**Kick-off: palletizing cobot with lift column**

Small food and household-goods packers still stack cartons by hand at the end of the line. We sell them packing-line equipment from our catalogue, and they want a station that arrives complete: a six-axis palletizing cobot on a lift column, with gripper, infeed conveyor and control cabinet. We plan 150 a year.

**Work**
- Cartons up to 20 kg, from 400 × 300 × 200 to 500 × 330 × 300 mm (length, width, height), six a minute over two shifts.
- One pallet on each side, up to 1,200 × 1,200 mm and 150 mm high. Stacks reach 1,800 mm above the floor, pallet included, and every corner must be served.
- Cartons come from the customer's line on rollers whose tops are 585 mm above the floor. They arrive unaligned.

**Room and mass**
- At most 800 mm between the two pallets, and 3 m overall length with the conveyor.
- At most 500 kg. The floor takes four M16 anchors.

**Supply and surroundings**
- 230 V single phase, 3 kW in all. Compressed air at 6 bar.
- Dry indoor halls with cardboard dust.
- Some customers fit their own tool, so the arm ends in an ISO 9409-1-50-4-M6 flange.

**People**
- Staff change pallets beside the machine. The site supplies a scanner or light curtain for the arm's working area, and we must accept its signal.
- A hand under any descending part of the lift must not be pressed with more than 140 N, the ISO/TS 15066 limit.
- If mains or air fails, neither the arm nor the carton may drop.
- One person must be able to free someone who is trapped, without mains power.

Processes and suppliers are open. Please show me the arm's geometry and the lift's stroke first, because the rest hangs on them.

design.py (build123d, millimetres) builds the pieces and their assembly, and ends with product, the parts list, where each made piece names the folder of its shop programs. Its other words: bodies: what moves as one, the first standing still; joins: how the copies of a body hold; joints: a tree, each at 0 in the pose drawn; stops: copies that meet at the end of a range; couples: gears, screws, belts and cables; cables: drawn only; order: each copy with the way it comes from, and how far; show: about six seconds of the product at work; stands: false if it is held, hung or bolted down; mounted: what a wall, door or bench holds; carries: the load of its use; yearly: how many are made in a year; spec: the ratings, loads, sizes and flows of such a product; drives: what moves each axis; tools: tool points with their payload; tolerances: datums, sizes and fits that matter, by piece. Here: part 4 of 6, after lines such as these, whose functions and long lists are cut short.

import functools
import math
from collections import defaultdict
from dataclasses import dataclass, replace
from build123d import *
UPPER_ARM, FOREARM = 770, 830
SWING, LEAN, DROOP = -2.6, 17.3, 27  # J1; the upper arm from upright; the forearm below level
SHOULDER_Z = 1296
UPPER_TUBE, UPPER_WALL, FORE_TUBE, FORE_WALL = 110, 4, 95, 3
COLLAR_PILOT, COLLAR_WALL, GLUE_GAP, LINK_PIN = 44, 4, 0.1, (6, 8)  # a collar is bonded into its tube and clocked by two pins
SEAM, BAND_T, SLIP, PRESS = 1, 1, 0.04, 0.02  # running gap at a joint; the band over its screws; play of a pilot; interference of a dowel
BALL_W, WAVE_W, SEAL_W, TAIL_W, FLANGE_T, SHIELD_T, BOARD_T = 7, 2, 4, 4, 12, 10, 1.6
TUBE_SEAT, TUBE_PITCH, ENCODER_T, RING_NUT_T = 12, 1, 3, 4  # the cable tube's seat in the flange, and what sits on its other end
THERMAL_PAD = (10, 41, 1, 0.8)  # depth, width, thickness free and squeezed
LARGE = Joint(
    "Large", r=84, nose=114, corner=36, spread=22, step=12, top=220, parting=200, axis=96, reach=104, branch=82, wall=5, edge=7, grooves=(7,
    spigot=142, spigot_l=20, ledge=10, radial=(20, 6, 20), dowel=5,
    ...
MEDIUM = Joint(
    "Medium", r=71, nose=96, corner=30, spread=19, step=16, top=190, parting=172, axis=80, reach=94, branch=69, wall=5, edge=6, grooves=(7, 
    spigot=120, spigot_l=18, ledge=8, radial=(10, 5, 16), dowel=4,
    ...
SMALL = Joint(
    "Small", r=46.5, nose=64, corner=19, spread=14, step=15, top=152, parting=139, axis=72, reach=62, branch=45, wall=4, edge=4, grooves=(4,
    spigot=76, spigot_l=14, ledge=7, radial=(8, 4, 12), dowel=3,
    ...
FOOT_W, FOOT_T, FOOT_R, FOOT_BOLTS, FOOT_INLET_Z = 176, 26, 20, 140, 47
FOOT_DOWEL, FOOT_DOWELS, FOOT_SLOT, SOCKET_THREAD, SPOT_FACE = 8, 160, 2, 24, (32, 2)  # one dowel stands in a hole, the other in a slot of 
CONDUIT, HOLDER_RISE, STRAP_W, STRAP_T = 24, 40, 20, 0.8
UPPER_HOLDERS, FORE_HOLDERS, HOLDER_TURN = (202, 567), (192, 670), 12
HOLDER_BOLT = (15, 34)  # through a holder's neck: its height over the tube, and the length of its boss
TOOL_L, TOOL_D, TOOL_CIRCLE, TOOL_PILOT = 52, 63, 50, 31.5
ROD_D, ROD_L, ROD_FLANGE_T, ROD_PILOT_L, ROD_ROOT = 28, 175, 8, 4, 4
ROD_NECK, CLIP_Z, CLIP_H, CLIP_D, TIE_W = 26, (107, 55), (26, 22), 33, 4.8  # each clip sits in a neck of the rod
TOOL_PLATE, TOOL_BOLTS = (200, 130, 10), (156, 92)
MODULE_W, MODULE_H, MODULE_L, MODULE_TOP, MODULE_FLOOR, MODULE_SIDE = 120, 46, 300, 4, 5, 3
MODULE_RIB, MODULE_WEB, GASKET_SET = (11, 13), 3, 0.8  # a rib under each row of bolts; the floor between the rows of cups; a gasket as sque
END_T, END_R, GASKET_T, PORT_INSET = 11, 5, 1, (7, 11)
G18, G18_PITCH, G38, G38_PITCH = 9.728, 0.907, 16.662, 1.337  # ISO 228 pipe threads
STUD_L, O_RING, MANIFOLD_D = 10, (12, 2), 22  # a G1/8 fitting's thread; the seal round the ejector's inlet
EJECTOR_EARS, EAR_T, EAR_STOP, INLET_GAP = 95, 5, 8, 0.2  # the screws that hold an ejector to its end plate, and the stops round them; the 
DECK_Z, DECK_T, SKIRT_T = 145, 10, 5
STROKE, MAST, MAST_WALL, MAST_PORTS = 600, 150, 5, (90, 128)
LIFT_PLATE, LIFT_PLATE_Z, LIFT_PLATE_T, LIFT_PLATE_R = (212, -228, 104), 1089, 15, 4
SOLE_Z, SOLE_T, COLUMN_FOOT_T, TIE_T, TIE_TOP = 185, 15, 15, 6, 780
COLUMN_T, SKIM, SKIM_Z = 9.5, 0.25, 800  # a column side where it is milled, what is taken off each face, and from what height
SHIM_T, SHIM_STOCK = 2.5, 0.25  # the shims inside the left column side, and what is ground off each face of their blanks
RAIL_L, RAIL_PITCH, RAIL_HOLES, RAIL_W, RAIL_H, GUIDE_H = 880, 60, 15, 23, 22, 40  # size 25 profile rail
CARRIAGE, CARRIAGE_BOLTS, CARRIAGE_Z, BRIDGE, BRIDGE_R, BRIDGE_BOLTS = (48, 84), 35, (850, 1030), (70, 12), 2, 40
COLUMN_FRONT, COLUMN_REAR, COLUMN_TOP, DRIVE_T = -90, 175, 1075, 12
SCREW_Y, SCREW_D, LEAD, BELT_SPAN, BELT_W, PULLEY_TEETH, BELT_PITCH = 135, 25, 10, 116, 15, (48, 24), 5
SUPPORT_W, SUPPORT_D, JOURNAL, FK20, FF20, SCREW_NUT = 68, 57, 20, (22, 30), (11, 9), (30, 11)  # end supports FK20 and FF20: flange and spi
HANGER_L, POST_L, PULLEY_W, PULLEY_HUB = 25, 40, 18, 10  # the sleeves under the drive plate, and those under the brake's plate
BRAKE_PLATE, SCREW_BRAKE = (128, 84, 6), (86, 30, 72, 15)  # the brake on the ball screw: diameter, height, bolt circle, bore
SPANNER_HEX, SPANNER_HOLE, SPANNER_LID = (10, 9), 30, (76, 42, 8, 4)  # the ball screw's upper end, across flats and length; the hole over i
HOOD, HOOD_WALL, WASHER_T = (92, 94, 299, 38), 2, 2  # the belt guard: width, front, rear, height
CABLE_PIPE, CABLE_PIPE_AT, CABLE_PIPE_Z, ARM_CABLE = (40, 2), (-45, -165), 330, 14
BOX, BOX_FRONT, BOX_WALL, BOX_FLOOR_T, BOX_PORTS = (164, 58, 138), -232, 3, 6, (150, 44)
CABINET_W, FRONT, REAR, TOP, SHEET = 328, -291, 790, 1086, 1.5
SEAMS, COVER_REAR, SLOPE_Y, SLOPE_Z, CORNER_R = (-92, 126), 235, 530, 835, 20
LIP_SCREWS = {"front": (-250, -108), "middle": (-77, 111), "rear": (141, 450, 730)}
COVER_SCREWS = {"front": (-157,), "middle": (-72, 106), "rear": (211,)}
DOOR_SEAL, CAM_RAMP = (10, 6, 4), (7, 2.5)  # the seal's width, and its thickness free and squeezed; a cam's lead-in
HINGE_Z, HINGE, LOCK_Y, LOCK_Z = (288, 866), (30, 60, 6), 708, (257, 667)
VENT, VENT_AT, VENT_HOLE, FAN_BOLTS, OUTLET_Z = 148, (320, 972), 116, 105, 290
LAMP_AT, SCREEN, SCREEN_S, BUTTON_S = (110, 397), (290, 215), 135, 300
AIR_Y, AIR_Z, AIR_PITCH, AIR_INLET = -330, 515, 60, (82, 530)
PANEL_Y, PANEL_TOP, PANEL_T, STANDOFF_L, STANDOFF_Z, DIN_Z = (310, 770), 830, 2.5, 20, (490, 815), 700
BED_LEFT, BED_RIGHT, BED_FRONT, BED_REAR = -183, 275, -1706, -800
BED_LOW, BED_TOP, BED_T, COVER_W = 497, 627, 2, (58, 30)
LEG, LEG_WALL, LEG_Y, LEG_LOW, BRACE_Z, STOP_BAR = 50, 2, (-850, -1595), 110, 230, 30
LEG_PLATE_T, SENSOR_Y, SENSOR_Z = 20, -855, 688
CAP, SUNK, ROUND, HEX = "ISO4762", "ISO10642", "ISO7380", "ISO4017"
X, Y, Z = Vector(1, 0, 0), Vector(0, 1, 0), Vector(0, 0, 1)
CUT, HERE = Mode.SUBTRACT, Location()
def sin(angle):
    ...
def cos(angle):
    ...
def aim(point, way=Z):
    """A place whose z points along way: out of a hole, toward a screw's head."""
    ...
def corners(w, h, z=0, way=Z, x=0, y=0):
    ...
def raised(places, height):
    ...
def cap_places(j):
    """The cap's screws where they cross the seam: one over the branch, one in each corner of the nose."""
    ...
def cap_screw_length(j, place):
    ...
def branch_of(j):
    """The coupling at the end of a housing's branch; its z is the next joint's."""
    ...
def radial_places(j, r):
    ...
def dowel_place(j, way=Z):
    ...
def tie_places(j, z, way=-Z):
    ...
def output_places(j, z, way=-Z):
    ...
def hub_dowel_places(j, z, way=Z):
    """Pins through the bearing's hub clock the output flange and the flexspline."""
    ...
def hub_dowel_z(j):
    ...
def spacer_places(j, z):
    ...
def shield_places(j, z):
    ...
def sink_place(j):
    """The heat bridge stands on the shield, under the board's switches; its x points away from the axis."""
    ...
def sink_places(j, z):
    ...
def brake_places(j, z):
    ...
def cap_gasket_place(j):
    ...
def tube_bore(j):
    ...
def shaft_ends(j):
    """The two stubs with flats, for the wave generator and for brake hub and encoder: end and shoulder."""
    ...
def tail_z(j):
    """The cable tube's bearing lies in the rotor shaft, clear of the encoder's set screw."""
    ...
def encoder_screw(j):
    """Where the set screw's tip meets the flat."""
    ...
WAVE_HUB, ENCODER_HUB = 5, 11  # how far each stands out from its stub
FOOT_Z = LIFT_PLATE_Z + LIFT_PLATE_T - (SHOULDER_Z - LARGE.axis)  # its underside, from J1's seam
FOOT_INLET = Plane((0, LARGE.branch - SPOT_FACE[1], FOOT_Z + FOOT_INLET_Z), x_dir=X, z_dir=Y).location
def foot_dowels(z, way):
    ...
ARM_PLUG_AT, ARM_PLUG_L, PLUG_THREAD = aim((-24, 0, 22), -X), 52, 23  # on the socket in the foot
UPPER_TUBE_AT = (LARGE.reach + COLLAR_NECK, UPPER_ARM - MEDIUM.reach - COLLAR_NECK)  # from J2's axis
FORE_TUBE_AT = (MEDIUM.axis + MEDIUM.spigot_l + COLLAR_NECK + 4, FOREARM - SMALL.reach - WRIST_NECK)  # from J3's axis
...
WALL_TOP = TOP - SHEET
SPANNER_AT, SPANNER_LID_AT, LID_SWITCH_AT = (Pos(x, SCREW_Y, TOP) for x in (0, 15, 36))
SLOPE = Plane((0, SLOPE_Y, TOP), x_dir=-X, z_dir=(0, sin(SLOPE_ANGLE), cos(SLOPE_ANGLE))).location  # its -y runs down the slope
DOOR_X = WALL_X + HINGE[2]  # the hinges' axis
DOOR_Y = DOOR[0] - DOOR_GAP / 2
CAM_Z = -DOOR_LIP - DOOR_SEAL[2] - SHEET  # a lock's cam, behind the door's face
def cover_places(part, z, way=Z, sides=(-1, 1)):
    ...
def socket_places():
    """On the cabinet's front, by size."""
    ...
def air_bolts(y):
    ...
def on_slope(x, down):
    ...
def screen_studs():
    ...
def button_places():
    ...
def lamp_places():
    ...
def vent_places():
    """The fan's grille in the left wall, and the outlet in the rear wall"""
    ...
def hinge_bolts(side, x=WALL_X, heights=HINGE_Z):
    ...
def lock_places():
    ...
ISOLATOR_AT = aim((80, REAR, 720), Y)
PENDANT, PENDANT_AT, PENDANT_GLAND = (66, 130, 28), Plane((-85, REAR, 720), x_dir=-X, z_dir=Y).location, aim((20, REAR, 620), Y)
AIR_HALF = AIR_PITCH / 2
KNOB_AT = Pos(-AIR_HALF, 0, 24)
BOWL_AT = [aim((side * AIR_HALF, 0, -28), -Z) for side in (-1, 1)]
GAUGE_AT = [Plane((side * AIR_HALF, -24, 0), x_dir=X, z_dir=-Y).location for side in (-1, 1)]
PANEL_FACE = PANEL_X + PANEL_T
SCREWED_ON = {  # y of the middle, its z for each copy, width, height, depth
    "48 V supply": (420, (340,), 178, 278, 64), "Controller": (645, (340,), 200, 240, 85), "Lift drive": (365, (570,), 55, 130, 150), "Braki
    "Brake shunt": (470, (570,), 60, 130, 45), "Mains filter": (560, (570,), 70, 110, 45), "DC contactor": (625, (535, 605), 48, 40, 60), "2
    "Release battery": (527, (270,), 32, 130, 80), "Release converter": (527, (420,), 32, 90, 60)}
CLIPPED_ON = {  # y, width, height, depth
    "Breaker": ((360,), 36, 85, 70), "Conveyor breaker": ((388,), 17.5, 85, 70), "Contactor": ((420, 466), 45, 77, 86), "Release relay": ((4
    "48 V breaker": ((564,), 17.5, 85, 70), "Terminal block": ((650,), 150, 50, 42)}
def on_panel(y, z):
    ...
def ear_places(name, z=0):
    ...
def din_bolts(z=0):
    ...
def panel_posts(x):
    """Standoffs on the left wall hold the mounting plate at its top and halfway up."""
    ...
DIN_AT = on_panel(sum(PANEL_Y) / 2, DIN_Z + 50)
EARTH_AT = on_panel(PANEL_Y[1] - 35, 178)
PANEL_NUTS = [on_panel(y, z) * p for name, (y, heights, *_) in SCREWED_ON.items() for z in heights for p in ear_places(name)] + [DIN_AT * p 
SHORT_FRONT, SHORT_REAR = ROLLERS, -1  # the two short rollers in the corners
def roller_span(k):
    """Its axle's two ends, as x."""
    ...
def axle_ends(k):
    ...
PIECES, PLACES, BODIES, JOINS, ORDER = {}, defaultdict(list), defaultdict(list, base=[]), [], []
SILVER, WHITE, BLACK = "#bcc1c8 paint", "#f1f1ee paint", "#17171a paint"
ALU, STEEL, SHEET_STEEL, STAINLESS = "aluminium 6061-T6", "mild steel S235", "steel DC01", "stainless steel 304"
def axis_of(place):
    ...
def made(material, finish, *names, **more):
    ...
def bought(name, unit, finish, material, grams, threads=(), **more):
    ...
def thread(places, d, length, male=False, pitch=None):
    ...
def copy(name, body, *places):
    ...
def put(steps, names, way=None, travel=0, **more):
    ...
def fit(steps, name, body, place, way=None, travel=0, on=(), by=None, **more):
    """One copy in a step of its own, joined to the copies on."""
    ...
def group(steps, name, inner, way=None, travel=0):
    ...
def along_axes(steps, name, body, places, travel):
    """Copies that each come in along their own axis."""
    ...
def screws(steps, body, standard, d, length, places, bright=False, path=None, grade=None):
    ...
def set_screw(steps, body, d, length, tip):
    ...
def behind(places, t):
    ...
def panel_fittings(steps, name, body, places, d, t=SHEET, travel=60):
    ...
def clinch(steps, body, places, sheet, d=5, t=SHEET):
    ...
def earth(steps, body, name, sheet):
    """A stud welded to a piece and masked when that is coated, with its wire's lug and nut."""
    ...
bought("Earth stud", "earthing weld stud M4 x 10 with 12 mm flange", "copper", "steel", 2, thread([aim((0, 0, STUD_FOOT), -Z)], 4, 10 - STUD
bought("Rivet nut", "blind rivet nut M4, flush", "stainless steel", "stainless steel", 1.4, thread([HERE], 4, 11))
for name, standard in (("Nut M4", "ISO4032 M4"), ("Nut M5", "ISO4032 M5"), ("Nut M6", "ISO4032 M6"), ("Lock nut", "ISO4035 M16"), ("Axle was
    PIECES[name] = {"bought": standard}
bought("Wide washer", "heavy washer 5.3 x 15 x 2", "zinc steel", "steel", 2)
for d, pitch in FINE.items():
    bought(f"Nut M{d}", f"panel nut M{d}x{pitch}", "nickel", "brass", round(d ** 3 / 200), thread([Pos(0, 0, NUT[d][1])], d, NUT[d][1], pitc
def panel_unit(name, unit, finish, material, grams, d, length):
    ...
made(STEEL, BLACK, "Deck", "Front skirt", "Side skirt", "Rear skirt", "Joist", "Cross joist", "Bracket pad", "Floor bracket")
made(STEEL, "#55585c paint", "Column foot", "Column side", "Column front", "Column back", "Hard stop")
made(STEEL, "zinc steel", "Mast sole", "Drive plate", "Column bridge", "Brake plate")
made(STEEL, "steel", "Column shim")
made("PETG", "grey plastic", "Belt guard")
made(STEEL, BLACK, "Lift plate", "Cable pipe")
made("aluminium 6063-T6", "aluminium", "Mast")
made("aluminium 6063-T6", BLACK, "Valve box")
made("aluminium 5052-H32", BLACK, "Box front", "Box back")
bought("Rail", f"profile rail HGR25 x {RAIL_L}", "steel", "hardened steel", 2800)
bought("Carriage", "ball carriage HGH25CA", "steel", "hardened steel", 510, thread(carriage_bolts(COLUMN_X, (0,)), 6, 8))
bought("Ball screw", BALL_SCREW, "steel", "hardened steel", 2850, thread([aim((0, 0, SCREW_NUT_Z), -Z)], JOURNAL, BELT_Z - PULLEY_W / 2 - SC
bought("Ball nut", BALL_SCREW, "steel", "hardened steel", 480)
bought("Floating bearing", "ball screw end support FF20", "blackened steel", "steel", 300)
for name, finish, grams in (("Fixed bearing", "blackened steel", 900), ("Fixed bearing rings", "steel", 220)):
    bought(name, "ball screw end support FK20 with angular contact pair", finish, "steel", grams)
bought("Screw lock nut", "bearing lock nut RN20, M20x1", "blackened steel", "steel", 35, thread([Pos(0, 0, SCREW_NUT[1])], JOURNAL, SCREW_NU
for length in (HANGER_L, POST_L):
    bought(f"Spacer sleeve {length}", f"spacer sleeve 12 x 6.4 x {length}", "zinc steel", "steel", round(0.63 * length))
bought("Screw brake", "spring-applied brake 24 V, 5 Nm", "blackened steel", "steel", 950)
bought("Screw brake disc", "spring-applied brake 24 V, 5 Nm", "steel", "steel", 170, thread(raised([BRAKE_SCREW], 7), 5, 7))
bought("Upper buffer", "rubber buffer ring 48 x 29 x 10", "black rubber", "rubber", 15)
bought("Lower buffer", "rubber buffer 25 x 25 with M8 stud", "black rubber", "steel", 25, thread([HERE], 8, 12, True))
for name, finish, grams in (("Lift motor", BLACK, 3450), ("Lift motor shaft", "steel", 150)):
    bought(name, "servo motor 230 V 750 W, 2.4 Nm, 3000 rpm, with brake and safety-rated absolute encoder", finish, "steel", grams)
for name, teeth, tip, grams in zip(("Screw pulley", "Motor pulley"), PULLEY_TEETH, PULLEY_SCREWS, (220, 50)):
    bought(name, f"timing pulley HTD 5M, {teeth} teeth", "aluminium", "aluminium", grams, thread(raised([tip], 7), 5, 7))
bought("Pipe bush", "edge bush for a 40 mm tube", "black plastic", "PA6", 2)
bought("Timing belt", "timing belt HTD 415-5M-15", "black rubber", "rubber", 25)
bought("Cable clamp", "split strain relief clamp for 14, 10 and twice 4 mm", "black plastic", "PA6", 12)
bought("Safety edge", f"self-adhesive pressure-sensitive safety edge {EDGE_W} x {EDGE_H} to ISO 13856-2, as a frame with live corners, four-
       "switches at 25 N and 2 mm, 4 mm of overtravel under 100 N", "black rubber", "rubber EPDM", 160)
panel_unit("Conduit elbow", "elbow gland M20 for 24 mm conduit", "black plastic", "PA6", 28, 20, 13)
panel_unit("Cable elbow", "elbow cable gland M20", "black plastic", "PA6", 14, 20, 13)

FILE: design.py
bought("Vacuum switch", "digital vacuum switch 24 V, -1 to +1 bar, two outputs, with brass inserts", "white plastic", "ABS", 45, thread(switch_bolts(2), 3, 6))
bought("Solenoid valve", "solenoid valve block with push-in ports, 24 V 3 W: a bistable 3/2 valve, and a 2/2 blow-off valve with throttle", "aluminium", "aluminium", 220, thread([aim((0, y, 0), -Z) for y in (-25, 25)], 4, 8))


def assemble_lift():
    steps, sides = [], [Pos(0, 0, 0), Pos(-2 * COLUMN_X - COLUMN_T - SHIM_T, 0, 0)]
    foot = fit(steps, "Column foot", "base", HERE)
    walls = [fit(steps, "Column side", "base", place, Z, 20, foot, "weld") for place in sides]
    for at in HARD_STOP_AT:
        fit(steps, "Hard stop", "base", Pos(*at, COLUMN_Z), Z, 10, foot, "weld")
    fit(steps, "Column front", "base", Pos(0, COLUMN_FRONT - TIE_T), -Y, 50, [foot, *walls], "weld")
    earth(steps, "base", "column", fit(steps, "Column back", "base", Pos(0, COLUMN_REAR), Y, 50, [foot, *walls], "weld"))
    group(ORDER, "column", steps, Z, 50)
    screws(ORDER, "base", CAP, 10, 25, column_bolts(COLUMN_Z))
    fit(ORDER, "Cable clamp", "base", CLAMP_AT, -Y, 10)
    screws(ORDER, "base", CAP, 5, 25, [CLAMP_AT * p for p in clamp_bolts(20)])
    fit(ORDER, "Floating bearing", "base", Pos(0, SCREW_Y, COLUMN_Z), Z, 950)
    screws(ORDER, "base", CAP, 6, 16, support_bolts(COLUMN_Z + FF20[0] - FF20_SEAT))
    put(ORDER, copy("Lower buffer", "base", *[Pos(x, y, COLUMN_Z) for x, y in BUFFER_AT]), Z, 950)

    steps, turns = [], (HERE, Rot(0, 0, 180))
    fit(steps, "Mast", "lift", HERE)
    for side, turn in zip((1, -1), turns):
        fit(steps, "Rail", "lift", turn, X * side, 20)
        screws(steps, "lift", CAP, 6, 25, rail_bolts(side, MAST / 2 + RAIL_H - 9))
    fit(steps, "Mast sole", "lift", HERE, -Z, 20)
    screws(steps, "lift", CAP, 10, 35, corners(*MAST_PORTS, SOLE_Z, -Z))
    axis, support = Pos(0, SCREW_Y), Pos(0, SCREW_Y, SUPPORT_Z)
    put(steps, copy("Ball screw", "ball screw", axis) + copy("Ball nut", "lift", axis), Z, 60)
    screws(steps, "lift", CAP, 6, 25, nut_bolts(MAST_Z + 12))
    buffer = fit(steps, "Upper buffer", "base", support, Z, 200)
    JOINS.append([buffer, put(steps, copy("Fixed bearing", "base", support) + copy("Fixed bearing rings", "ball screw", support), Z, 200)[0], "glue"])
    fit(steps, "Screw lock nut", "ball screw", Pos(0, SCREW_Y, SCREW_NUT_Z), Z, 150)
    group(ORDER, "mast", steps, Z, 950)
    for z in CARRIAGE_Z:
        put(ORDER, copy("Carriage", "base", *[turn * Pos(0, 0, z) for turn in turns]), Z, LIFT_PLATE_Z + CARRIAGE[1] - z)
    for place in BRIDGE_AT:
        fit(ORDER, "Column bridge", "base", place, Z, LIFT_PLATE_Z + BRIDGE[0] - place.position.Z)
    for place in SHIM_AT:
        fit(ORDER, "Column shim", "base", place, Z, COLUMN_TOP + CARRIAGE[1] - place.position.Z)
    for side, turn, shim, length in zip((1, -1), turns, (0, SHIM_T), (16, 18)):
        screws(ORDER, "base", CAP, 6, 20, [place * p for place in BRIDGE_AT for p in bridge_bolts(COLUMN_X + COLUMN_T + shim, (side,))])
        screws(ORDER, "base", CAP, 6, length, [turn * p for p in carriage_bolts(COLUMN_X + COLUMN_T + shim)])

    steps, drive, motor, top = [], [], Pos(0, MOTOR_Y, DRIVE_Z), DRIVE_Z + DRIVE_T
    fit(steps, "Drive plate", "base", HERE)
    put(drive, copy("Lift motor", "base", motor) + copy("Lift motor shaft", "lift motor", motor))
    fit(drive, "Motor pulley", "lift motor", Pos(0, MOTOR_Y, BELT_Z), Z, 35)
    set_screw(drive, "lift motor", 5, 8, Pos(0, MOTOR_Y, BELT_Z) * PULLEY_SCREWS[1])
    group(steps, "lift motor", drive, -Z, 50)
    along_axes(steps, "Wide washer", "base", motor_bolts(top), 5)
    screws(steps, "base", CAP, 5, 30, motor_bolts(top + WASHER_T))
    along_axes(steps, "Nut M5", "base", behind(motor_bolts(DRIVE_Z), 10), 10)
    along_axes(ORDER, f"Spacer sleeve {HANGER_L}", "base", support_bolts(SUPPORT_Z + FK20[0]), 40)
    group(ORDER, "lift drive", steps, Z, 400)
    screws(ORDER, "base", CAP, 5, 20, drive_bolts(top))
    screws(ORDER, "base", CAP, 6, 50, support_bolts(SUPPORT_Z + FK20_SEAT, -Z), path=[[0, 0, -220], [0, 250, 0]])  # through the window in the column's back
    fit(ORDER, "Screw pulley", "ball screw", Pos(0, SCREW_Y, BELT_Z), Z, 90)
    set_screw(ORDER, "ball screw", 5, 8, Pos(0, SCREW_Y, BELT_Z) * PULLEY_SCREWS[0])
    fit(ORDER, "Timing belt", "base", Pos(0, 0, BELT_Z), in_place="wound")  # over the motor's pulley first, then down over the screw's
    fit(ORDER, "Belt guard", "base", HERE, Z, 100)
    screws(ORDER, "base", CAP, 4, 45, guard_bolts(top + HOOD[3]))
    along_axes(ORDER, f"Spacer sleeve {POST_L}", "base", post_bolts(top), 50)
    fit(ORDER, "Brake plate", "base", HERE, Z, 60)
    screws(ORDER, "base", CAP, 6, 55, post_bolts(SCREW_BRAKE_Z))
    brake = Pos(0, SCREW_Y, SCREW_BRAKE_Z)
    put(ORDER, copy("Screw brake", "base", brake) + copy("Screw brake disc", "ball screw", brake), Z, 50)
    screws(ORDER, "base", CAP, 4, 35, [brake * p for p in screw_brake_bolts(SCREW_BRAKE[1])])
    set_screw(ORDER, "ball screw", 5, 8, brake * BRAKE_SCREW)


def assemble_lift_head():
    steps, box, top = [], [], LIFT_PLATE_Z + LIFT_PLATE_T
    plate = fit(steps, "Lift plate", "lift", HERE)
    pipe = fit(steps, "Cable pipe", "lift", Pos(*CABLE_PIPE_AT), -Z, 20, plate, "weld")
    fit(steps, "Pipe bush", "lift", aim((*CABLE_PIPE_AT, CABLE_PIPE_Z), -Z), -Z, 15, pipe, "glue")
    fit(steps, "Pipe bush", "lift", Pos(*CABLE_PIPE_AT, BOX_FLOOR), Z, 12, fit(steps, "Valve box", "lift", BOX_AT, Z, 20), "glue")
    screws(steps, "lift", SUNK, 4, 20, raised(box_bolts(LIFT_PLATE_Z, -Z), -0.3))
    for name in BOX_OUTLETS:
        panel_fittings(steps, f"{name.capitalize()} elbow", "lift", [BOX_AT * box_outlet(name)], 20, BOX_WALL, 15)
    fit(steps, "Solenoid valve", "lift", VALVE_AT, -Y, 140)
    screws(steps, "lift", SUNK, 4, 25, raised(valve_bolts(LIFT_PLATE_Z, -Z), -0.3))
    fit(steps, "Safety edge", "lift", HERE, -Z, BOX_FLOOR - CABLE_PIPE_Z + 10, plate, "glue")  # over the pipe, and onto the plate by its acrylic tape
    back = BOX_AT * Pos(0, 0, -BOX[2]) * Rot(0, 180, 0)
    fit(steps, "Box back", "lift", back, Y, 10)
    fit(box, "Box front", "lift", BOX_AT)
    fit(box, "Vacuum switch", "lift", BOX_AT, -Y, 20)
    screws(box, "lift", CAP, 3, 6, [BOX_AT * p for p in switch_bolts(0)])
    group(steps, "box front", box, -Y, 20)
    screws(steps, "lift", ROUND, 4, 10, [end * p for end in (BOX_AT, back) for p in corners(*BOX_PORTS, 2)])
    group(ORDER, "lift head", steps, Z, 800)
    screws(ORDER, "lift", SUNK, 10, 35, corners(*MAST_PORTS, top - 0.3))


# ---- Cabinet and electrics

made(SHEET_STEEL, WHITE, "Front shell", "Front lip", "Front ledge", "Middle panel", "Left wall", "Right wall", "Console", "Top cover", "Cover well", "Door", "Door stop")
made("galvanised steel DX51D", "zinc steel", "Mounting plate")
UNITS = {"48 V supply": ("switching supply 230 V to 48 V 3000 W, 62 A", 4000), "Controller": ("robot controller 24 V 40 W, CAN FD, 32 inputs and outputs", 2200),
         "Lift drive": ("servo drive 230 V 750 W with brake output, braking chopper, safe torque off and a safety card for speed, position and direction", 1100), "Braking resistor": ("braking resistor 100 ohm 200 W in an aluminium case", 550),
         "Brake shunt": ("shunt regulator 55 V with resistor, 300 W and 2500 W for 1 s", 600), "DC contactor": ("DC contactor 60 V 80 A with mirror contact, 24 V coil", 280),
         "Mains filter": ("mains filter 250 V 20 A", 450), "24 V supply": ("switching supply 230 V to 24 V 150 W, fused", 500),
         "Breaker": ("two-pole circuit breaker C16 with 30 mA residual current trip, 230 V, clip for DIN rail", 240),
         "Conveyor breaker": ("circuit breaker C2, 230 V, clip for DIN rail", 120), "48 V breaker": ("electronic DC circuit breaker 48 V 40 A, trips in 0.1 s above 50 A, clip for DIN rail", 120),
         "Contactor": ("contactor 25 A with mirror contact, 24 V coil, clip for DIN rail", 380),
         "Safety relay": ("two-channel safety relay 24 V for stop category 1, with instant outputs and outputs delayed by 0.8 s, and stop, guard, four-wire safety edge, reset and feedback inputs, clip for DIN rail", 300),
         "Terminal block": ("terminal block strip with earth, fuse and diode terminals, clip for DIN rail", 250),
         "Release battery": ("DC UPS 24 V 2 A with 1.2 Ah battery, charger, protection and fuse", 650), "Release converter": ("DC converter 24 V to 48 V 30 W", 150),
         "Release relay": ("DC power relay 60 V 40 A, 24 V coil, clip for DIN rail", 110)}
for name, (unit, grams) in UNITS.items():
    bought(name, unit, *(("aluminium", "aluminium") if name in SCREWED_ON else ("light grey plastic", "PA6")), grams)
bought("Weld standoff", f"weld standoff M5, 10 x {STANDOFF_L}", "copper", "steel", 10, thread([Pos(0, 0, STANDOFF_L)], 5, 12))
bought("DIN rail", "DIN rail 35 x 7.5", "zinc steel", "steel", 130)
bought("Earth lug", "ring lug M4 for the earth wire", "tin", "copper", 3)
panel_unit("Long socket", "circular signal socket M16 with plug, 24 V, eight poles", "nickel", "brass", 45, 16, 16)
panel_unit("Conveyor socket", "circular power socket M16 with plug, 250 V 5 A, two poles and earth, keyed so that no signal plug enters", "nickel", "brass", 50, 16, 16)
panel_unit("Short socket", "M12 signal socket with cap", "black plastic", "PA6", 12, 12, 14)
panel_unit("Lid switch", "plunger switch M12, 24 V, two contacts that are closed only while it is pressed", "nickel", "brass", 30, 12, 30)
bought("Spanner lid", "plastic lid {} x {} x {} with a magnet in each end".format(*SPANNER_LID), "white plastic", "ABS", 18)
panel_unit("Mains plug", "circular mains connector 250 V 25 A, three poles", "nickel", "brass", 90, 20, 18)
panel_unit("Signal lamp", "signal lamp 24 V 1 W with dome", "black plastic", "PC", 40, 22, 30)
bought("Lamp dome", "signal lamp 24 V 1 W with dome", "white plastic", "PC", 10)
panel_unit("Stop button", "emergency stop switch 22 mm, two break contacts", "#c8201a plastic", "PA6", 70, 22, 45)
panel_unit("Push button", "momentary push button switch 22 mm, 24 V", "#1fa055 plastic", "PA6", 35, 22, 30)
panel_unit("Conveyor switch", "latching push button switch 22 mm, push on and push off, lit, 24 V", "#1fa055 plastic", "PA6", 35, 22, 30)
bought("Release pendant", "hand pendant with keyed axis selector switch, hold-to-run button, magnet back and a lead coiled from 3 m", "#e0b420 plastic", "ABS", 280)
panel_unit("Isolator", "main switch 230 V 25 A, two poles", "#c8201a plastic", "PA6", 150, 22, 55)
bought("Touch screen", "12.1 inch touch screen 24 V 15 W", "black plastic", "aluminium", 2200, thread(corners(SCREEN[0] - 16, SCREEN[1] - 16), 4, 10, True))
bought("Vent grille", "filter grille 148 for a 120 mm fan, with brass inserts", "#e4e4e0 plastic", "ABS", 110, thread(corners(FAN_BOLTS, FAN_BOLTS, 0, -Z), 4, 6))
bought("Fan", "fan 120 x 25, 24 V 5 W", "black plastic", "PBT", 160)
for name in ("Hinge leaf", "Door leaf"):
    bought(name, "cabinet hinge 60 x 60", "dark grey paint", "zinc", 55)
panel_unit("Lock body", "quarter-turn lock 20 mm", "chrome", "zinc", 35, 20, -CAM_Z - 0.5)
bought("Lock spindle", "quarter-turn lock 20 mm", "chrome", "zinc", 12, thread([aim((0, 0, CAM_Z - 3), -Z)], 4, 10))
bought("Lock cam", "cam 30 mm with ramps for a quarter-turn lock", "zinc steel", "steel", 13)
bought("Door seal", "self-adhesive EPDM foam strip {} x {}".format(*DOOR_SEAL), "black rubber", "foam", 5)
AIR_UNIT, AIR_AT = "air unit G3/8: filter regulator and lubricator, 10 bar", Pos(0, AIR_Y, AIR_Z)
AIR_PORTS = [Plane((side * (AIR_HALF + 25), 0, 0), x_dir=Y, z_dir=X * side).location for side in (-1, 1)]
bought("Air unit", AIR_UNIT, "#a9aca6 paint", "aluminium", 620, thread(AIR_PORTS, G38, 11, pitch=G38_PITCH) + thread([Pos(0, -AIR_Y, -AIR_Z) * p for p in air_bolts(FRONT)], 5, 7)
       + thread([KNOB_AT], 10, 12) + thread(BOWL_AT, 36, 8, pitch=1.5) + thread(GAUGE_AT, G18, 8, pitch=G18_PITCH))
bought("Regulator knob", "regulator bonnet M10 with its knob", "black plastic", "POM", 70, thread([HERE], 10, 10, True))
bought("Air bowl", "filter or oil bowl M36x1.5", "#6c6a62 plastic", "PC", 45, thread([HERE], 36, 7, True, 1.5))
bought("Air gauge", "square pressure gauge G1/8, 0 to 10 bar", "#1c2fa8 plastic", "ABS", 12, thread([HERE], G18, 7, True, G18_PITCH))
bought("Slide valve", "hand slide valve G3/8", "#128ec4 paint", "aluminium", 70, thread([HERE], G38, 10, True, G38_PITCH) + thread([Pos(0, 0, 48)], G38, 11, pitch=G38_PITCH))
bought("Air elbow", "push-in elbow G3/8 for 10 mm tube", "white plastic", "PBT", 30, thread([HERE], G38, 10, True, G38_PITCH))
bought("Hose coupling", "quick coupling with 10 mm stem and hose tail", "nickel", "brass", 110)
bought("Grommet", "grommet 10 x 18", "black rubber", "rubber", 2)
INLET_AT = AIR_AT * AIR_PORTS[0] * Pos(0, 0, 48) * Rot(0, 0, 118)
COUPLING_AT = INLET_AT * aim((24, 0, 17), X)
OUTLET_AT = AIR_AT * AIR_PORTS[1] * Rot(0, 0, 35)


def assemble_electrics():
    steps = []
    clinch(steps, "base", PANEL_NUTS, fit(steps, "Mounting plate", "base", HERE), 4, PANEL_T)
    for name, (y, heights, *_) in SCREWED_ON.items():
        for z in heights:
            fit(steps, name, "base", on_panel(y, z), X, 20)
            screws(steps, "base", ROUND, 4, 8, [on_panel(y, z) * p for p in ear_places(name, 2)])
    rail = fit(steps, "DIN rail", "base", DIN_AT, X, 20)
    screws(steps, "base", ROUND, 4, 6, [DIN_AT * p for p in din_bolts(1)])
    for name, size in CLIPPED_ON.items():
        for y in size[0]:
            fit(steps, name, "base", on_panel(y, DIN_AT.position.Z), X, 20, rail, "snap")
    fit(steps, "Earth lug", "base", EARTH_AT, X, 10)
    screws(steps, "base", ROUND, 4, 8, raised([EARTH_AT], 2))
    group(ORDER, "electrics", steps, Z, 50)
    screws(ORDER, "base", CAP, 6, 12, panel_bolts(DECK_Z + PANEL_T))


def assemble_cabinet():
    steps = []
    console = fit(steps, "Console", "base", HERE)
    left = []
    walls = [fit(left, "Left wall", "base", HERE, on=console, by="weld")]
    for place in panel_posts(SHEET - WALL_X):
        fit(left, "Weld standoff", "base", place, X, 10, walls[0], "weld")
    group(steps, "left wall", left, -X, 80)
    walls.append(fit(steps, "Right wall", "base", HERE, X, 80, console, "weld"))
    fit(steps, "Door seal", "base", HERE, -Y, 30, fit(steps, "Door stop", "base", HERE, -X, 30, walls[1], "weld"), "glue")
    for wall, side in zip(walls, (-1, 1)):
        clinch(steps, "base", cover_places("rear", WALL_TOP, sides=(side,)), wall)
    clinch(steps, "base", hinge_bolts(-1), walls[1])
    earth(steps, "base", "console", console)
    side_vent, rear_vent = vent_places()
    along_axes(steps, "Vent grille", "base", [side_vent, rear_vent], 20)
    fit(steps, "Fan", "base", side_vent, X, 30)
    screws(steps, "base", CAP, 4, 32, behind([side_vent * p for p in corners(FAN_BOLTS, FAN_BOLTS)], SHEET + 25))
    screws(steps, "base", CAP, 4, 6, behind([rear_vent * p for p in corners(FAN_BOLTS, FAN_BOLTS)], SHEET))
    fit(steps, "Touch screen", "base", on_slope(0, SCREEN_S), axis_of(SLOPE), 50)
    along_axes(steps, "Nut M4", "base", behind(screen_studs(), SHEET), 12)
    panel_fittings(steps, "Stop button", "base", button_places()[:1], 22)
    panel_fittings(steps, "Push button", "base", button_places()[1:], 22, travel=40)
    panel_fittings(steps, "Isolator", "base", [ISOLATOR_AT], 22)
    panel_fittings(steps, "Cable gland", "base", [PENDANT_GLAND], 16, travel=15)
    fit(steps, "Release pendant", "base", PENDANT_AT, Y, 10, console, "magnet")
    for place in lamp_places():
        put(steps, copy("Signal lamp", "base", place) + copy("Lamp dome", "base", place), Z, 40)
    along_axes(steps, "Nut M22", "base", behind(lamp_places(), SHEET), 35)
    assemble_door(steps)
    group(ORDER, "rear cabinet", steps, Z, 960)
    for post in panel_posts(PANEL_FACE):  # between column and wall, then along the plate
        screws(ORDER, "base", ROUND, 5, 10, [post], path=[[20, 0, 0], [0, PANEL_Y[0] - 20 - post.position.Y, 0], [-25, 0, 0]])

    for side, place in ((1, HERE), (-1, Pos(0, sum(SEAMS)) * Rot(0, 0, 180))):
        steps = []
        panel = fit(steps, "Middle panel", "base", place)
        clinch(steps, "base", cover_places("middle", WALL_TOP, sides=(side,)), panel)
        earth(steps, "base", f"middle {side:+}", panel)
        group(ORDER, f"middle panel {side:+}", steps, X * side, 80)

    steps, sockets = [], socket_places()
    shell = fit(steps, "Front shell", "base", HERE)
    fit(steps, "Front lip", "base", HERE, -Z, 20, shell, "weld")
    clinch(steps, "base", cover_places("front", WALL_TOP), fit(steps, "Front ledge", "base", HERE, Z, 20, shell, "weld"))
    for name, size, d in (("Long socket", "long", 16), ("Conveyor socket", "conveyor", 16), ("Short socket", "short", 12), ("Mains plug", "mains", 20)):
        panel_fittings(steps, name, "base", sockets[size], d, travel=25)
    earth(steps, "base", "front", shell)
    fit(steps, "Grommet", "base", sockets["air"][0], -Y, 10, shell, "snap")
    air = []
    fit(air, "Air unit", "base", AIR_AT)
    for name, places in (("Regulator knob", [KNOB_AT]), ("Air bowl", BOWL_AT), ("Air gauge", GAUGE_AT)):
        along_axes(air, name, "base", [AIR_AT * p for p in places], 15)
    fit(air, "Slide valve", "base", AIR_AT * AIR_PORTS[0], -X, 15)
    inlet = along_axes(air, "Air elbow", "base", [INLET_AT, OUTLET_AT], 15)[0]
    fit(air, "Hose coupling", "base", COUPLING_AT, axis_of(COUPLING_AT), 20, inlet, "press")  # the elbow's collet grips its stem
    group(steps, "air unit", air, -Y, 30)
    screws(steps, "base", ROUND, 5, 8, air_bolts(FRONT + SHEET))
    group(ORDER, "front cabinet", steps, -Y, 250)
    screws(ORDER, "base", ROUND, 5, 10, [p for part in LIP_SCREWS for p in lip_places(part, DECK_Z + SHEET)])
    steps = []
    cover = fit(steps, "Top cover", "base", HERE)
    fit(steps, "Cover well", "base", HERE, -Z, 20, cover, "weld")
    earth(steps, "base", "top", cover)
    panel_fittings(steps, "Lid switch", "base", [LID_SWITCH_AT], 12)
    fit(steps, "Spanner lid", "base", SPANNER_LID_AT, Z, 15, cover, "magnet")
    group(ORDER, "top cover", steps, Z, 20)
    screws(ORDER, "base", ROUND, 5, 8, [p for part in COVER_SCREWS for p in cover_places(part, TOP)])


def assemble_door(cabinet):
    steps = []
    door = fit(steps, "Door", "door", HERE)
    clinch(steps, "door", hinge_bolts(1), door)
    earth(steps, "door", "door", door)
    for place, lock in zip(lock_places(), ("lower lock", "upper lock")):
        put(steps, copy("Lock body", "door", place) + copy("Lock spindle", lock, place), X, 25)
        along_axes(steps, "Nut M20", "door", behind([place], SHEET), 25)
    for z in HINGE_Z:
        put(steps, copy("Hinge leaf", "base", Pos(DOOR_X, DOOR_Y, z)) + copy("Door leaf", "door", Pos(DOOR_X, DOOR_Y, z)), X, 10)
    screws(steps, "door", SUNK, 5, 10, hinge_bolts(1, DOOR_X))
    group(cabinet, "door", steps, X, 40)
    screws(cabinet, "base", SUNK, 5, 10, hinge_bolts(-1, DOOR_X))
    for place, lock in zip(lock_places(), ("lower lock", "upper lock")):
        fit(cabinet, "Lock cam", lock, place, -X, 10)
        screws(cabinet, lock, ROUND, 4, 8, behind([place], 3 - CAM_Z))


# ---- Arm

ARM = Rot(0, 0, SWING)
ACROSS, UPWARD, FORWARD = (Plane(ARM * Plane((0, 0, 0), z_dir=v).location).z_dir for v in (X, (0, -sin(LEAN), cos(LEAN)), (0, -cos(DROOP), -sin(DROOP))))
SHOULDER = ACROSS * (LARGE.axis + LARGE.reach) + Z * SHOULDER_Z
ELBOW = SHOULDER + UPWARD * UPPER_ARM
FORE_ROOT = ELBOW - ACROSS * (MEDIUM.axis + MEDIUM.reach)
WRIST = FORE_ROOT + FORWARD * FOREARM
TOOL_AXIS = WRIST + ACROSS * (SMALL.axis + SMALL.reach)


def seated(j, crossing, branch, axis):
    """A housing whose axis crosses its branch's at that point."""
    return Plane(crossing - axis * j.axis, x_dir=branch, z_dir=axis).location


SIZES = (LARGE, LARGE, MEDIUM, MEDIUM, SMALL, SMALL)
HOUSINGS = (seated(LARGE, Z * SHOULDER_Z, ACROSS, Z), seated(LARGE, SHOULDER, UPWARD, ACROSS), seated(MEDIUM, ELBOW, -UPWARD, ACROSS),
            seated(MEDIUM, FORE_ROOT, ACROSS, -FORWARD), seated(SMALL, WRIST, -FORWARD, -ACROSS), seated(SMALL, TOOL_AXIS, -ACROSS, Z))
BRANCHES = [place * branch_of(j) for place, j in zip(HOUSINGS, SIZES)]
TOOL = Pos(HOUSINGS[5].position)
OUTPUTS = (Pos(HOUSINGS[0].position), BRANCHES[0], BRANCHES[3], HOUSINGS[3], BRANCHES[5], TOOL)  # each joint's output, clocked to the link that it is fixed to
HOUSING_BODY = ("shoulder", "upper arm", "upper arm", "elbow", "forearm", "wrist")
OUTPUT_BODY = ("lift", "shoulder", "elbow", "forearm", "wrist", "tool")
UPPER_AT, FORE_AT = Plane(SHOULDER, x_dir=ACROSS, z_dir=UPWARD).location, Plane(FORE_ROOT, x_dir=ACROSS, z_dir=FORWARD).location
UPPER_HOLDER_AT = [UPPER_AT * Pos(0, 0, s) * Rot(0, 0, 90 - HOLDER_TURN) for s in UPPER_HOLDERS]
FORE_HOLDER_AT = [FORE_AT * Pos(0, 0, s) * Rot(0, 0, 90) for s in FORE_HOLDERS]

GRAMS = {  # crossed roller bearing, gear (circular spline, flexspline, wave generator), stator, rotor, brake, disc, rotor bearing, tail bearing
    "Large": (750, 1400, 480, 850, 1650, 750, 640, 90, 33, 7), "Medium": (350, 830, 320, 560, 820, 400, 430, 55, 30, 6), "Small": (150, 240, 80, 150, 250, 70, 140, 15, 22, 4)}

for j in (LARGE, MEDIUM, SMALL):
    sized = lambda *names: [f"{j.name} {name}" for name in names]
    races, spline, flex, wave, stator, rotor, brake, disc, ball, tail = GRAMS[j.name]
    made("aluminium A356", SILVER, *sized("housing"))
    made("PC-ABS", SILVER, *sized("cap"))
    made("rubber EPDM", "#6f7378 rubber", *sized("cap gasket"))
    made("silicone", "#b4b9c0 rubber", *sized("band"))
    made("aluminium 7075-T6", "aluminium", *sized("output flange", "bearing case", "bearing hub"))
    made(ALU, "aluminium", *sized("gear case", "motor case", "shield"))
    made("alloy steel 42CrMo4", "steel", *sized("rotor shaft"))
    made(STAINLESS, "stainless steel", *sized("cable tube"))
    made("FR4", "green", *sized("drive board"))
    roller = "sealed crossed roller bearing RB{0}{2}UU, {0} x {1} x {2}".format(*j.roller)
    gear = f"strain wave reducer size {j.gear[0]}, {j.gear[1]}:1"
    motor = f"frameless motor 48 V {j.motor[0]} W, {j.motor[1]} Nm, {j.top_rpm} rpm at most"
    holding = f"spring-applied brake 48 V, {j.motor[2]} Nm"
    bearing = f"sealed ball bearing {j.ball[0]}, {j.ball[1]} x {j.ball[2]} x {BALL_W}"
    tail_bearing = f"sealed ball bearing {j.tail[0]}, {j.tube[0]} x {j.tail[1]} x {TAIL_W}"
    hub_thread = thread(raised([encoder_screw(j)], j.flat + ENCODER_HUB), 3, j.flat + ENCODER_HUB)
    for name, unit, finish, material, grams, *threads in (
            ("outer race", roller, "steel", "bearing steel", 0.6 * races), ("inner race", roller, "steel", "bearing steel", 0.4 * races),
            ("circular spline", gear, "blackened steel", "ductile iron", spline), ("wave generator", gear, "steel", "steel", wave),
            ("flexspline", gear, "steel", "steel", flex, thread(output_places(j, j.cup_z), j.output[1], j.boss[1])),
            ("stator", motor, "copper", "electrical steel", stator), ("rotor", motor, "nickel", "steel", rotor),
            ("brake", holding, "blackened steel", "steel", brake), ("brake disc", holding, "steel", "steel", disc),
            ("bearing outer", bearing, "steel", "bearing steel", 0.65 * ball), ("bearing inner", bearing, "steel", "bearing steel", 0.35 * ball),
            ("tail bearing outer", tail_bearing, "steel", "bearing steel", 0.65 * tail), ("tail bearing inner", tail_bearing, "steel", "bearing steel", 0.35 * tail),
            ("wave washer", f"wave spring washer for a {j.ball[2]} mm bearing, 3.2 high free and {WAVE_W} fitted", "steel", "spring steel", 2),
            ("shaft seal", f"radial shaft seal {j.ball[1]} x {j.ball[1] + 10} x {SEAL_W}, FKM", "brown rubber", "rubber FKM", 4),
            ("tube seal", "radial shaft seal G {} x {} x {}, FKM".format(j.tube[0], *j.tube_seal), "brown rubber", "rubber FKM", 2),
            ("circlip", f"circlip DIN 471 {j.stub} x {j.circlip[2]}", "blackened steel", "spring steel", j.stub * j.circlip[2] / 12),
            ("hard washer", "hardened washer ISO 7092 300 HV, {} x {} x {}".format(*j.washer), "blackened steel", "hardened steel", j.washer[1] ** 2 / 140),
            ("tube bush", f"edge bush for a {tube_bore(j):g} mm bore", "white plastic", "PA6", 1),
            ("motor encoder", f"reflective encoder ring {j.stub + 2 * ENCODER_HUB} mm, 225 lines an inch with index, on a non-magnetic hub", "stainless steel", "stainless steel", j.stub, hub_thread),
            ("output encoder", f"absolute magnetic encoder ring {j.stub + 10} mm", "dark grey plastic", "steel", j.stub / 2),
            ("ring nut", f"knurled ring nut M{j.tube[2]}x{TUBE_PITCH}", "nickel", "brass", j.tube[2] / 4, thread([Pos(0, 0, RING_NUT_T)], j.tube[2], RING_NUT_T, pitch=TUBE_PITCH)),
            ("spacer", f"hexagon spacer M3 x {j.board_z - j.shield_top}, male and female", "brass", "brass", 4, thread([HERE], 3, 6, True) + thread([Pos(0, 0, j.board_z - j.shield_top)], 3, 8))):
        bought(f"{j.name} {name}", unit, finish, material, round(grams), *threads)
    PIECES[f"{j.name} dowel"] = {"bought": f"ISO2338 {j.dowel}x{2 * j.dowel}"}
    PIECES[f"{j.name} hub dowel"] = {"bought": f"ISO2338 {j.dowel}x{j.hub_dowel}"}
made(ALU, "aluminium", "Heat bridge")
bought("Thermal pad", "soft insulating thermal gap pad, 6 W/mK, {} x {} x {}".format(*THERMAL_PAD), "#9aa7b8 rubber", "silicone", 1)
made("aluminium A356", SILVER, "Foot")
PIECES["Foot dowel"] = {"bought": f"ISO2338 {FOOT_DOWEL}x{2 * FOOT_DOWEL}"}
PIECES["Link pin"] = {"bought": "ISO2338 {}x{}".format(*LINK_PIN), "finish": "blackened steel"}
bought("Arm socket", "angled keyed socket M23 with M24 panel thread, 48 V, two contacts of 45 A and ten for signals", "black plastic", "zinc", 95,
       thread([HERE], SOCKET_THREAD, 10, True) + thread([ARM_PLUG_AT * Rot(180, 0, 0)], PLUG_THREAD, 10, True, 1))
bought("Arm plug", "keyed plug M23 with cable gland and strain relief for 14 mm", "black plastic", "zinc", 85, thread([Rot(180, 0, 0)], PLUG_THREAD, 10, pitch=1))
made(ALU, BLACK, "Shoulder collar", "Elbow collar", "Forearm collar", "Wrist collar", "Upper arm tube", "Forearm tube")
for link, tube in (("Upper arm", UPPER_TUBE), ("Forearm", FORE_TUBE)):
    bought(f"{link} strap", f"conduit holder with band clip for a {tube} mm tube", "stainless steel", "stainless steel", 70, flexible=True)
    bought(f"{link} holder", f"conduit holder with band clip for a {tube} mm tube", "black plastic", "PA6", 45)


def pin(steps, j, body, coupling, owner):
    fit(steps, f"{j.name} dowel", body, coupling * dowel_place(j) * Pos(0, 0, -j.dowel), -axis_of(coupling), 10, owner, "press")


def assemble_joint(k):
    """Anaerobic flange sealant lies on every face between the gear's rings, inside and round the screw holes, and thread sealant on the output screws:
    with the two lip seals and the bearing's own they shut the grease in. Its film is not drawn, and it parts again for service"""
    j, at, out = SIZES[k], HOUSINGS[k], OUTPUTS[k]
    fixed, turning, output, back = HOUSING_BODY[k], f"J{k + 1} rotor", OUTPUT_BODY[k], axis_of(at)
    named = lambda name: f"{j.name} {name}"

    motor, rotor = [], []
    case = fit(motor, named("motor case"), fixed, at)
    fit(motor, named("shaft seal"), fixed, at * Pos(0, 0, j.spline[1]), -back, 10, case, "press")
    fit(motor, named("stator"), fixed, at, back, 60, case, "glue")
    shaft = fit(rotor, named("rotor shaft"), turning, at)
    fit(rotor, named("rotor"), turning, at, back, 90, shaft, "glue")
    for z, way in ((j.shoulder - BALL_W, -back), (j.rear_ball, back)):
        rings = put(rotor, copy(named("bearing outer"), fixed, at * Pos(0, 0, z)) + copy(named("bearing inner"), turning, at * Pos(0, 0, z)), way, 50)
        if z < j.shoulder:  # retaining compound on both rings: the gear's thrust turns outward when a load is lowered
            JOINS.extend(([rings[1], shaft, "glue"], [rings[0], case, "glue"]))
        else:
            JOINS.append([rings[1], shaft, "press"])
    tail = Pos(0, 0, tail_z(j))
    JOINS.append([put(rotor, copy(named("tail bearing outer"), turning, at * tail) + copy(named("tail bearing inner"), output, out * tail), back, 15)[0], shaft, "press"])
    fit(rotor, named("tube seal"), turning, at * Pos(0, 0, shaft_ends(j)[0][0]), -back, 10, shaft, "press")
    group(motor, f"J{k + 1} rotor", rotor, back, 100)
    fit(motor, named("wave washer"), fixed, at * Pos(0, 0, j.rear_ball + BALL_W), back, 40)
    fit(motor, named("shield"), fixed, at, back, 50)  # the rear bearing slides in it, against the wave washer
    screws(motor, fixed, CAP, 3, 16, [at * p for p in shield_places(j, j.shield_top)])
    along_axes(motor, named("spacer"), fixed, [at * p for p in spacer_places(j, j.shield_top)], 10)
    put(motor, copy(named("brake"), fixed, at) + copy(named("brake disc"), turning, at), back, 40)  # the disc floats on its hub
    screws(motor, fixed, CAP, *j.brake[2:], [at * p for p in brake_places(j, j.brake_top - j.brake[2] - 1)])
    fit(motor, named("motor encoder"), turning, at, back, 20)
    set_screw(motor, turning, 3, 12, at * encoder_screw(j))
    fit(motor, named("wave generator"), turning, at, -back, 35, shaft, "glue")  # the flat drives it; medium retaining compound fills its play
    fit(motor, named("circlip"), turning, at, -back, 10, shaft, "snap")

    steps, bearing, flange = [], [], []
    fit(steps, named("housing"), fixed, at)
    group(steps, f"J{k + 1} motor", motor, -back, j.top)
    spline, flexspline = put(steps, copy(named("circular spline"), fixed, at) + copy(named("flexspline"), output, out), -back, j.shoulder)
    gear_case = fit(steps, named("gear case"), fixed, at, -back, j.shoulder)
    bearing_case = fit(bearing, named("bearing case"), fixed, at)
    put(bearing, copy(named("outer race"), fixed, at) + copy(named("inner race"), output, out), back, 20)
    hub = fit(bearing, named("bearing hub"), output, out, back, 25)
    for place in hub_dowel_places(j, hub_dowel_z(j)):
        fit(bearing, named("hub dowel"), output, out * place, back, 35, hub, "press")
    group(steps, f"J{k + 1} bearing", bearing, -back, 40)
    screws(steps, fixed, CAP, *j.tie[:2], [at * p for p in tie_places(j, j.tie[2])])
    face = fit(flange, named("output flange"), output, out)
    tube = fit(flange, named("cable tube"), output, out, back, 25, face, "glue")
    fit(flange, named("tube bush"), output, out * Pos(0, 0, j.tube_end), back, 10, tube, "glue")  # small enough to pass ring nut, encoder and bearing
    fit(flange, named("tube bush"), output, out * aim((0, 0, j.washer[2] - j.web), -Z), -back, 10, face, "glue")
    pin(flange, j, output, out, face)
    group(steps, f"J{k + 1} output", flange, -back, j.top)
    JOINS.extend([a, b, "glue"] for a, b in ((case, spline), (spline, gear_case), (gear_case, bearing_case), (flexspline, hub), (hub, face)))  # the sealant
    along_axes(steps, named("hard washer"), output, [out * p for p in output_places(j, j.washer[2] - j.web)], 20)
    screws(steps, output, CAP, *j.output[1:], [out * p for p in output_places(j, -j.web)], grade="12.9")  # 54, 37 and 15 kN each: they hold 1750, 1110 and 270 Nm without the pins
    fit(steps, named("output encoder"), output, out, back, 40)
    fit(steps, named("ring nut"), output, out * Pos(0, 0, j.encoder_z + ENCODER_T), back, 10)
    if j.cooled:
        bridge = fit(steps, "Heat bridge", fixed, at * sink_place(j), back, 70)  # on thermal paste
        fit(steps, "Thermal pad", fixed, at * sink_place(j), back, 40, bridge, "glue")
    fit(steps, named("drive board"), fixed, at * Pos(0, 0, j.board_z), back, 40)
    screws(steps, fixed, CAP, 3, 6, [at * p for p in spacer_places(j, j.board_z + BOARD_T)])
    screws(steps, fixed, CAP, 3, 40, [at * p for p in sink_places(j, j.board_z + BOARD_T)])
    return steps


def close_joint(k):
    """When the whole arm is coupled, and its leads are screwed and plugged to the boards."""
    j, at, body = SIZES[k], HOUSINGS[k], HOUSING_BODY[k]
    fit(ORDER, f"{j.name} cap gasket", body, at * cap_gasket_place(j), axis_of(at), 70)
    fit(ORDER, f"{j.name} cap", body, at, axis_of(at), 70)
    for place in cap_places(j):
        length = cap_screw_length(j, place)
        screws(ORDER, body, CAP, j.cap_screw, length, [at * place * Pos(0, 0, length - 2 * j.cap_screw)])


def pin_link(steps, body, places, collars):
    for n, place in enumerate(places):
        fit(steps, "Link pin", body, place * Pos(0, 0, -LINK_PIN[1]), axis_of(place), 10, collars[n // 2], "press")


def couple(j, body, coupling, socket):
    """The radial screws of a coupling, and the band over them."""
    screws(ORDER, body, SUNK, *j.radial[1:], [coupling * p for p in radial_places(j, j.branch - BAND_T - 0.4)])
    fit(ORDER, f"{j.name} band", body, coupling, on=socket, by="press", in_place="opened")  # stretched over the link and let go


def assemble_arm():
    steps = []
    fit(steps, "Foot", "lift", OUTPUTS[0])
    fit(steps, "Arm socket", "lift", OUTPUTS[0] * FOOT_INLET, Y, 15)
    for place in foot_dowels(FOOT_Z - FOOT_DOWEL, Z):
        fit(ORDER, "Foot dowel", "lift", OUTPUTS[0] * place, Z, 10, "Lift plate-1", "press")
    group(ORDER, "foot", steps, Z, 80)
    fit(ORDER, "Arm plug", "lift", OUTPUTS[0] * FOOT_INLET * ARM_PLUG_AT, -X, 15)
    screws(ORDER, "lift", CAP, 12, 40, [OUTPUTS[0] * p for p in corners(FOOT_BOLTS, FOOT_BOLTS, FOOT_Z + FOOT_T)])
    group(ORDER, "J1", assemble_joint(0), Z, 40)
    couple(LARGE, "lift", OUTPUTS[0], "Foot-1")
    group(ORDER, "J2", assemble_joint(1), ACROSS, 40)
    couple(LARGE, "shoulder", BRANCHES[0], "Large housing-1")

    steps = []
    tube = fit(steps, "Upper arm tube", "upper arm", UPPER_AT)
    collars = [fit(steps, name, "upper arm", BRANCHES[k], UPWARD * way, 50, tube, "glue") for name, k, way in (("Shoulder collar", 1, -1), ("Elbow collar", 2, 1))]
    pin_link(steps, "upper arm", [UPPER_AT * p for p in tube_pins(UPPER_TUBE, UPPER_TUBE_AT)], collars)
    for k, owner in zip((1, 2), collars):
        pin(steps, SIZES[k], "upper arm", BRANCHES[k], owner)
    group(ORDER, "upper arm", steps, UPWARD, 40)
    couple(LARGE, "upper arm", BRANCHES[1], "Large housing-2")
    group(ORDER, "J3", assemble_joint(2), UPWARD, 40)
    couple(MEDIUM, "upper arm", BRANCHES[2], "Medium housing-1")
    group(ORDER, "J4", assemble_joint(3), -ACROSS, 40)
    couple(MEDIUM, "elbow", BRANCHES[3], "Medium housing-2")

    steps = []
    tube = fit(steps, "Forearm tube", "forearm", FORE_AT)
    root = fit(steps, "Forearm collar", "forearm", OUTPUTS[3], -FORWARD, 50, tube, "glue")
    wrist = fit(steps, "Wrist collar", "forearm", BRANCHES[4], FORWARD, 50, tube, "glue")
    pin_link(steps, "forearm", [FORE_AT * p for p in tube_pins(FORE_TUBE, FORE_TUBE_AT)], (root, wrist))
    pin(steps, SMALL, "forearm", BRANCHES[4], wrist)
    group(ORDER, "forearm", steps, FORWARD, 40)
    couple(MEDIUM, "forearm", OUTPUTS[3], root)
    group(ORDER, "J5", assemble_joint(4), FORWARD, 40)
    couple(SMALL, "forearm", BRANCHES[4], "Small housing-1")
    group(ORDER, "J6", assemble_joint(5), ACROSS, 40)
    couple(SMALL, "wrist", BRANCHES[5], "Small housing-2")
    couple(SMALL, "tool", TOOL, fit(ORDER, "Tool flange", "tool", TOOL, -Z, 30))
    for k in range(len(SIZES)):
        close_joint(k)
    for link, tube, places in (("Upper arm", UPPER_TUBE, UPPER_HOLDER_AT), ("Forearm", FORE_TUBE, FORE_HOLDER_AT)):
        for place in places:
            band = fit(ORDER, f"{link} strap", link.lower(), place, on=f"{link} tube-1", by="clamp", in_place="opened")
            fit(ORDER, f"{link} holder", link.lower(), place, Plane(place).x_dir, 20, band, "clamp")
            screws(ORDER, link.lower(), HEX, 6, 55, [place * holder_bolt(tube)])
            along_axes(ORDER, "Nut M6", link.lower(), behind([place * holder_bolt(tube)], HOLDER_BOLT[1]), 25)


# ---- Tool

made(ALU, "aluminium", "Tool flange", "Rod", "Tool plate")
made("aluminium 6063-T6", "aluminium", "Vacuum beam")
made(ALU, BLACK, "Front end plate", "Rear end plate")
made("rubber EPDM", "black rubber", "Gasket")
PIECES["Tool dowel"] = {"bought": "ISO2338 6x12"}
PIECES["Inlet seal"] = {"bought": "ORING {}x{}".format(*O_RING)}
PIECES["Sealing washer"] = {"bought": "NYLON M5"}
bought("Ejector", "multi-stage vacuum ejector with non-return valve and brass inserts, 200 Nl/min at 5 bar", "dark grey plastic", "PA6", 160,
       thread([EJECTOR_BOSS], 5, 8) + thread([EJECTOR_INLET], G18, INLET_THREAD, pitch=G18_PITCH))
bought("Cup", "bellows suction cup 40 mm, 2.5 folds, on a sealed G1/8 stem with check valve", "#123cd8 plastic", "silicone", 16, thread([HERE], G18, MODULE_FLOOR, True, G18_PITCH))
bought("Push-in fitting", "push-in fitting G1/8 for 6 mm tube, with long sealant-coated thread and captive seal", "nickel", "brass", 12, thread([HERE], G18, STUD_L, True, G18_PITCH))
bought("Conduit clip", f"double clip {ROD_NECK} and {CONDUIT + 1} mm", "black plastic", "PA6", 18)
bought("Manifold clip", f"double clip {ROD_NECK} and {MANIFOLD_D} mm", "black plastic", "PA6", 14)
bought("Cable tie", f"cable tie 200 x {TIE_W}", "white plastic", "PA6", 1, flexible=True)
bought("Manifold", "push-in double Y manifold: a 10 mm and a 6 mm tube, each to two of 6 mm", "white plastic", "PBT", 30)
PLATE_AT = TOOL * Pos(0, 0, -TOOL_L - ROD_L - TOOL_PLATE[2])
BEAM_AT = [PLATE_AT * Plane((side * MODULE_W / 2, 0, -MODULE_H / 2), x_dir=X, z_dir=-Y).location for side in (-1, 1)]
ROD_AT = PLATE_AT * Pos(0, 0, TOOL_PLATE[2])
CONDUIT_CLIP_AT, MANIFOLD_CLIP_AT = (ROD_AT * Pos(0, 0, z) for z in CLIP_Z)
MANIFOLD_AT = MANIFOLD_CLIP_AT * Pos(0, CONDUIT_Y)


def assemble_tool():
    steps, (bottom, top) = [], [ROD_AT * end for end in ROD_ENDS]
    rod = fit(steps, "Rod", "tool", ROD_AT)
    for end in (top, bottom):
        fit(steps, "Tool dowel", "tool", end * Pos(TOOL_CIRCLE / 2, 0, -6), -axis_of(end), 10, rod, "press")
    group(ORDER, "rod", steps, -Z, 20)
    screws(ORDER, "tool", CAP, 6, 16, [top * p for p in tool_places(ROD_FLANGE_T, Z)], bright=True)

    gripper = []
    fit(gripper, "Tool plate", "tool", PLATE_AT)
    for k, at in enumerate(BEAM_AT):
        steps, ejector = [], []
        fit(steps, "Vacuum beam", "tool", at)
        front, rear = at * Pos(0, 0, MODULE_L / 2), at * Rot(0, 180, 0) * Pos(0, 0, MODULE_L / 2)
        fit(ejector, "Ejector", "tool", at)
        fit(ejector, "Inlet seal", "tool", at * EJECTOR_INLET * Pos(0, 0, 0.4 * O_RING[1] - INLET_GROOVE), Z, 5)
        for inner, name, end in ((ejector, "Front end plate", front), (steps, "Rear end plate", rear)):
            fit(inner, "Gasket", "tool", end, axis_of(end), 10)
            fit(inner, name, "tool", end * Pos(0, 0, GASKET_SET), axis_of(end), 10)
        screws(ejector, "tool", CAP, 4, 12, [front * p for p in ejector_ears(-EAR_T)])
        group(steps, f"ejector {k + 1}", ejector, -Y, 100)
        along_axes(steps, "Push-in fitting", "tool", [at * p for p in inlet_places()], 15)
        fit(steps, "Sealing washer", "tool", at * EJECTOR_SCREW, Z, 5)
        screws(steps, "tool", CAP, 5, 20, raised([at * EJECTOR_SCREW], 1))
        screws(steps, "tool", ROUND, 4, 20, [end * p for end in (front, rear) for p in module_ports(GASKET_SET + END_T)])
        along_axes(steps, "Cup", "tool", [at * p for p in cup_places()], 10)
        group(gripper, f"vacuum beam {k + 1}", steps, -Z, 40)
    screws(gripper, "tool", CAP, 6, 16, [PLATE_AT * p for p in tool_bolts(TOOL_PLATE[2])])
    group(ORDER, "gripper", gripper, -Z, 20)
    for p in tool_places(ROD_FLANGE_T, Z):
        screws(ORDER, "tool", CAP, 6, 16, [bottom * p])
    steps = []
    clip = fit(steps, "Manifold clip", "tool", MANIFOLD_CLIP_AT)
    fit(steps, "Manifold", "tool", MANIFOLD_AT, -Z, 35, clip, "clamp")
    group(ORDER, "manifold", steps, -Y, 40)
    JOINS.append([clip, rod, "snap"])
    clips = fit(ORDER, "Conduit clip", "tool", CONDUIT_CLIP_AT, -Y, 40, rod, "snap"), clip
    for clip, z, h in zip(clips, CLIP_Z, CLIP_H):
        fit(ORDER, "Cable tie", "tool", ROD_AT * Pos(0, 0, z + 0.45 * h), on=clip, by="tie", in_place="tied")


# ---- Conveyor

made(STAINLESS, "stainless steel", "Left rail", "Right rail", "Left cover", "Right cover", "Side guide", "Entry plate", "Left rail end", "Right rail end", "Stop plate", "Stop bar", "Entry infill", "Stop infill",
     "Leg", "Leg plate", "Long brace", "Cross brace", "Motor plate", "Control panel", "Chain guard", "Chain apron", "Sensor bracket",
     "Control box", "Control box floor", "Control box roof", "Guard post", "Entry stiffener", "Base tie")
ROLLER_NAMES = {k: {SHORT_FRONT: "Entry roller", SHORT_REAR: "Corner roller"}.get(k, "Roller") for k in range(SHORT_REAR, SHORT_FRONT + 1)}

for k, unit in ((0, "conveyor roller 38 x 470 with double sprocket"), (SHORT_FRONT, "conveyor roller 38 x 240 with double sprocket"), (SHORT_REAR, "conveyor roller 38 x 175, idle")):
    span = roller_span(k)
    bought(ROLLER_NAMES[k], unit + ", on ball bearings", "stainless steel", "stainless steel", round(1.9 * (span[1] - span[0])))
    bought(ROLLER_NAMES[k] + " axle", unit + ", on ball bearings", "steel", "steel", round(1.4 * (span[1] - span[0])), thread(axle_ends(k), 6, 12))
bought("Roller chain", "roller chain loop 05B, 34 links", "blackened steel", "steel", 55)
bought("Motor chain", "roller chain loop 05B, 68 links", "blackened steel", "steel", 105)
GEARMOTOR = "gear motor 230 V 120 W, 140 rpm, 6 Nm"
bought("Gearmotor", GEARMOTOR, "#8d9196 paint", "aluminium", 4300)
bought("Gearmotor shaft", GEARMOTOR, "steel", "steel", 100)
bought("Foot pad", "levelling foot 72 mm with rubber pad, M16", "#d9722b rubber", "rubber", 20)
bought("Levelling foot", "levelling foot 72 mm with rubber pad, M16", "stainless steel", "stainless steel", 330, thread([Pos(0, 0, LEG_LOW + 30)], 16, LEG_LOW - 10, True))
bought("Speed controller", "motor speed controller 230 V 120 W with 24 V run input and terminal strip", "black plastic", "ABS", 250)
bought("End cap", f"ribbed end cap for a {STOP_BAR} x {STOP_BAR} x {BED_T} tube", "black plastic", "HDPE", 5)
PIECES["Cable gland"] = {"bought": "GLAND M16"}
panel_unit("Carton sensor", "photoelectric sensor 24 V", "black plastic", "PBT", 30, 16, 14)
SENSOR_AT = Plane((BED_RIGHT + BED_T, SENSOR_Y, SENSOR_Z), x_dir=Z, z_dir=X).location


def roller_body(k):
    return f"roller {k + 2}"
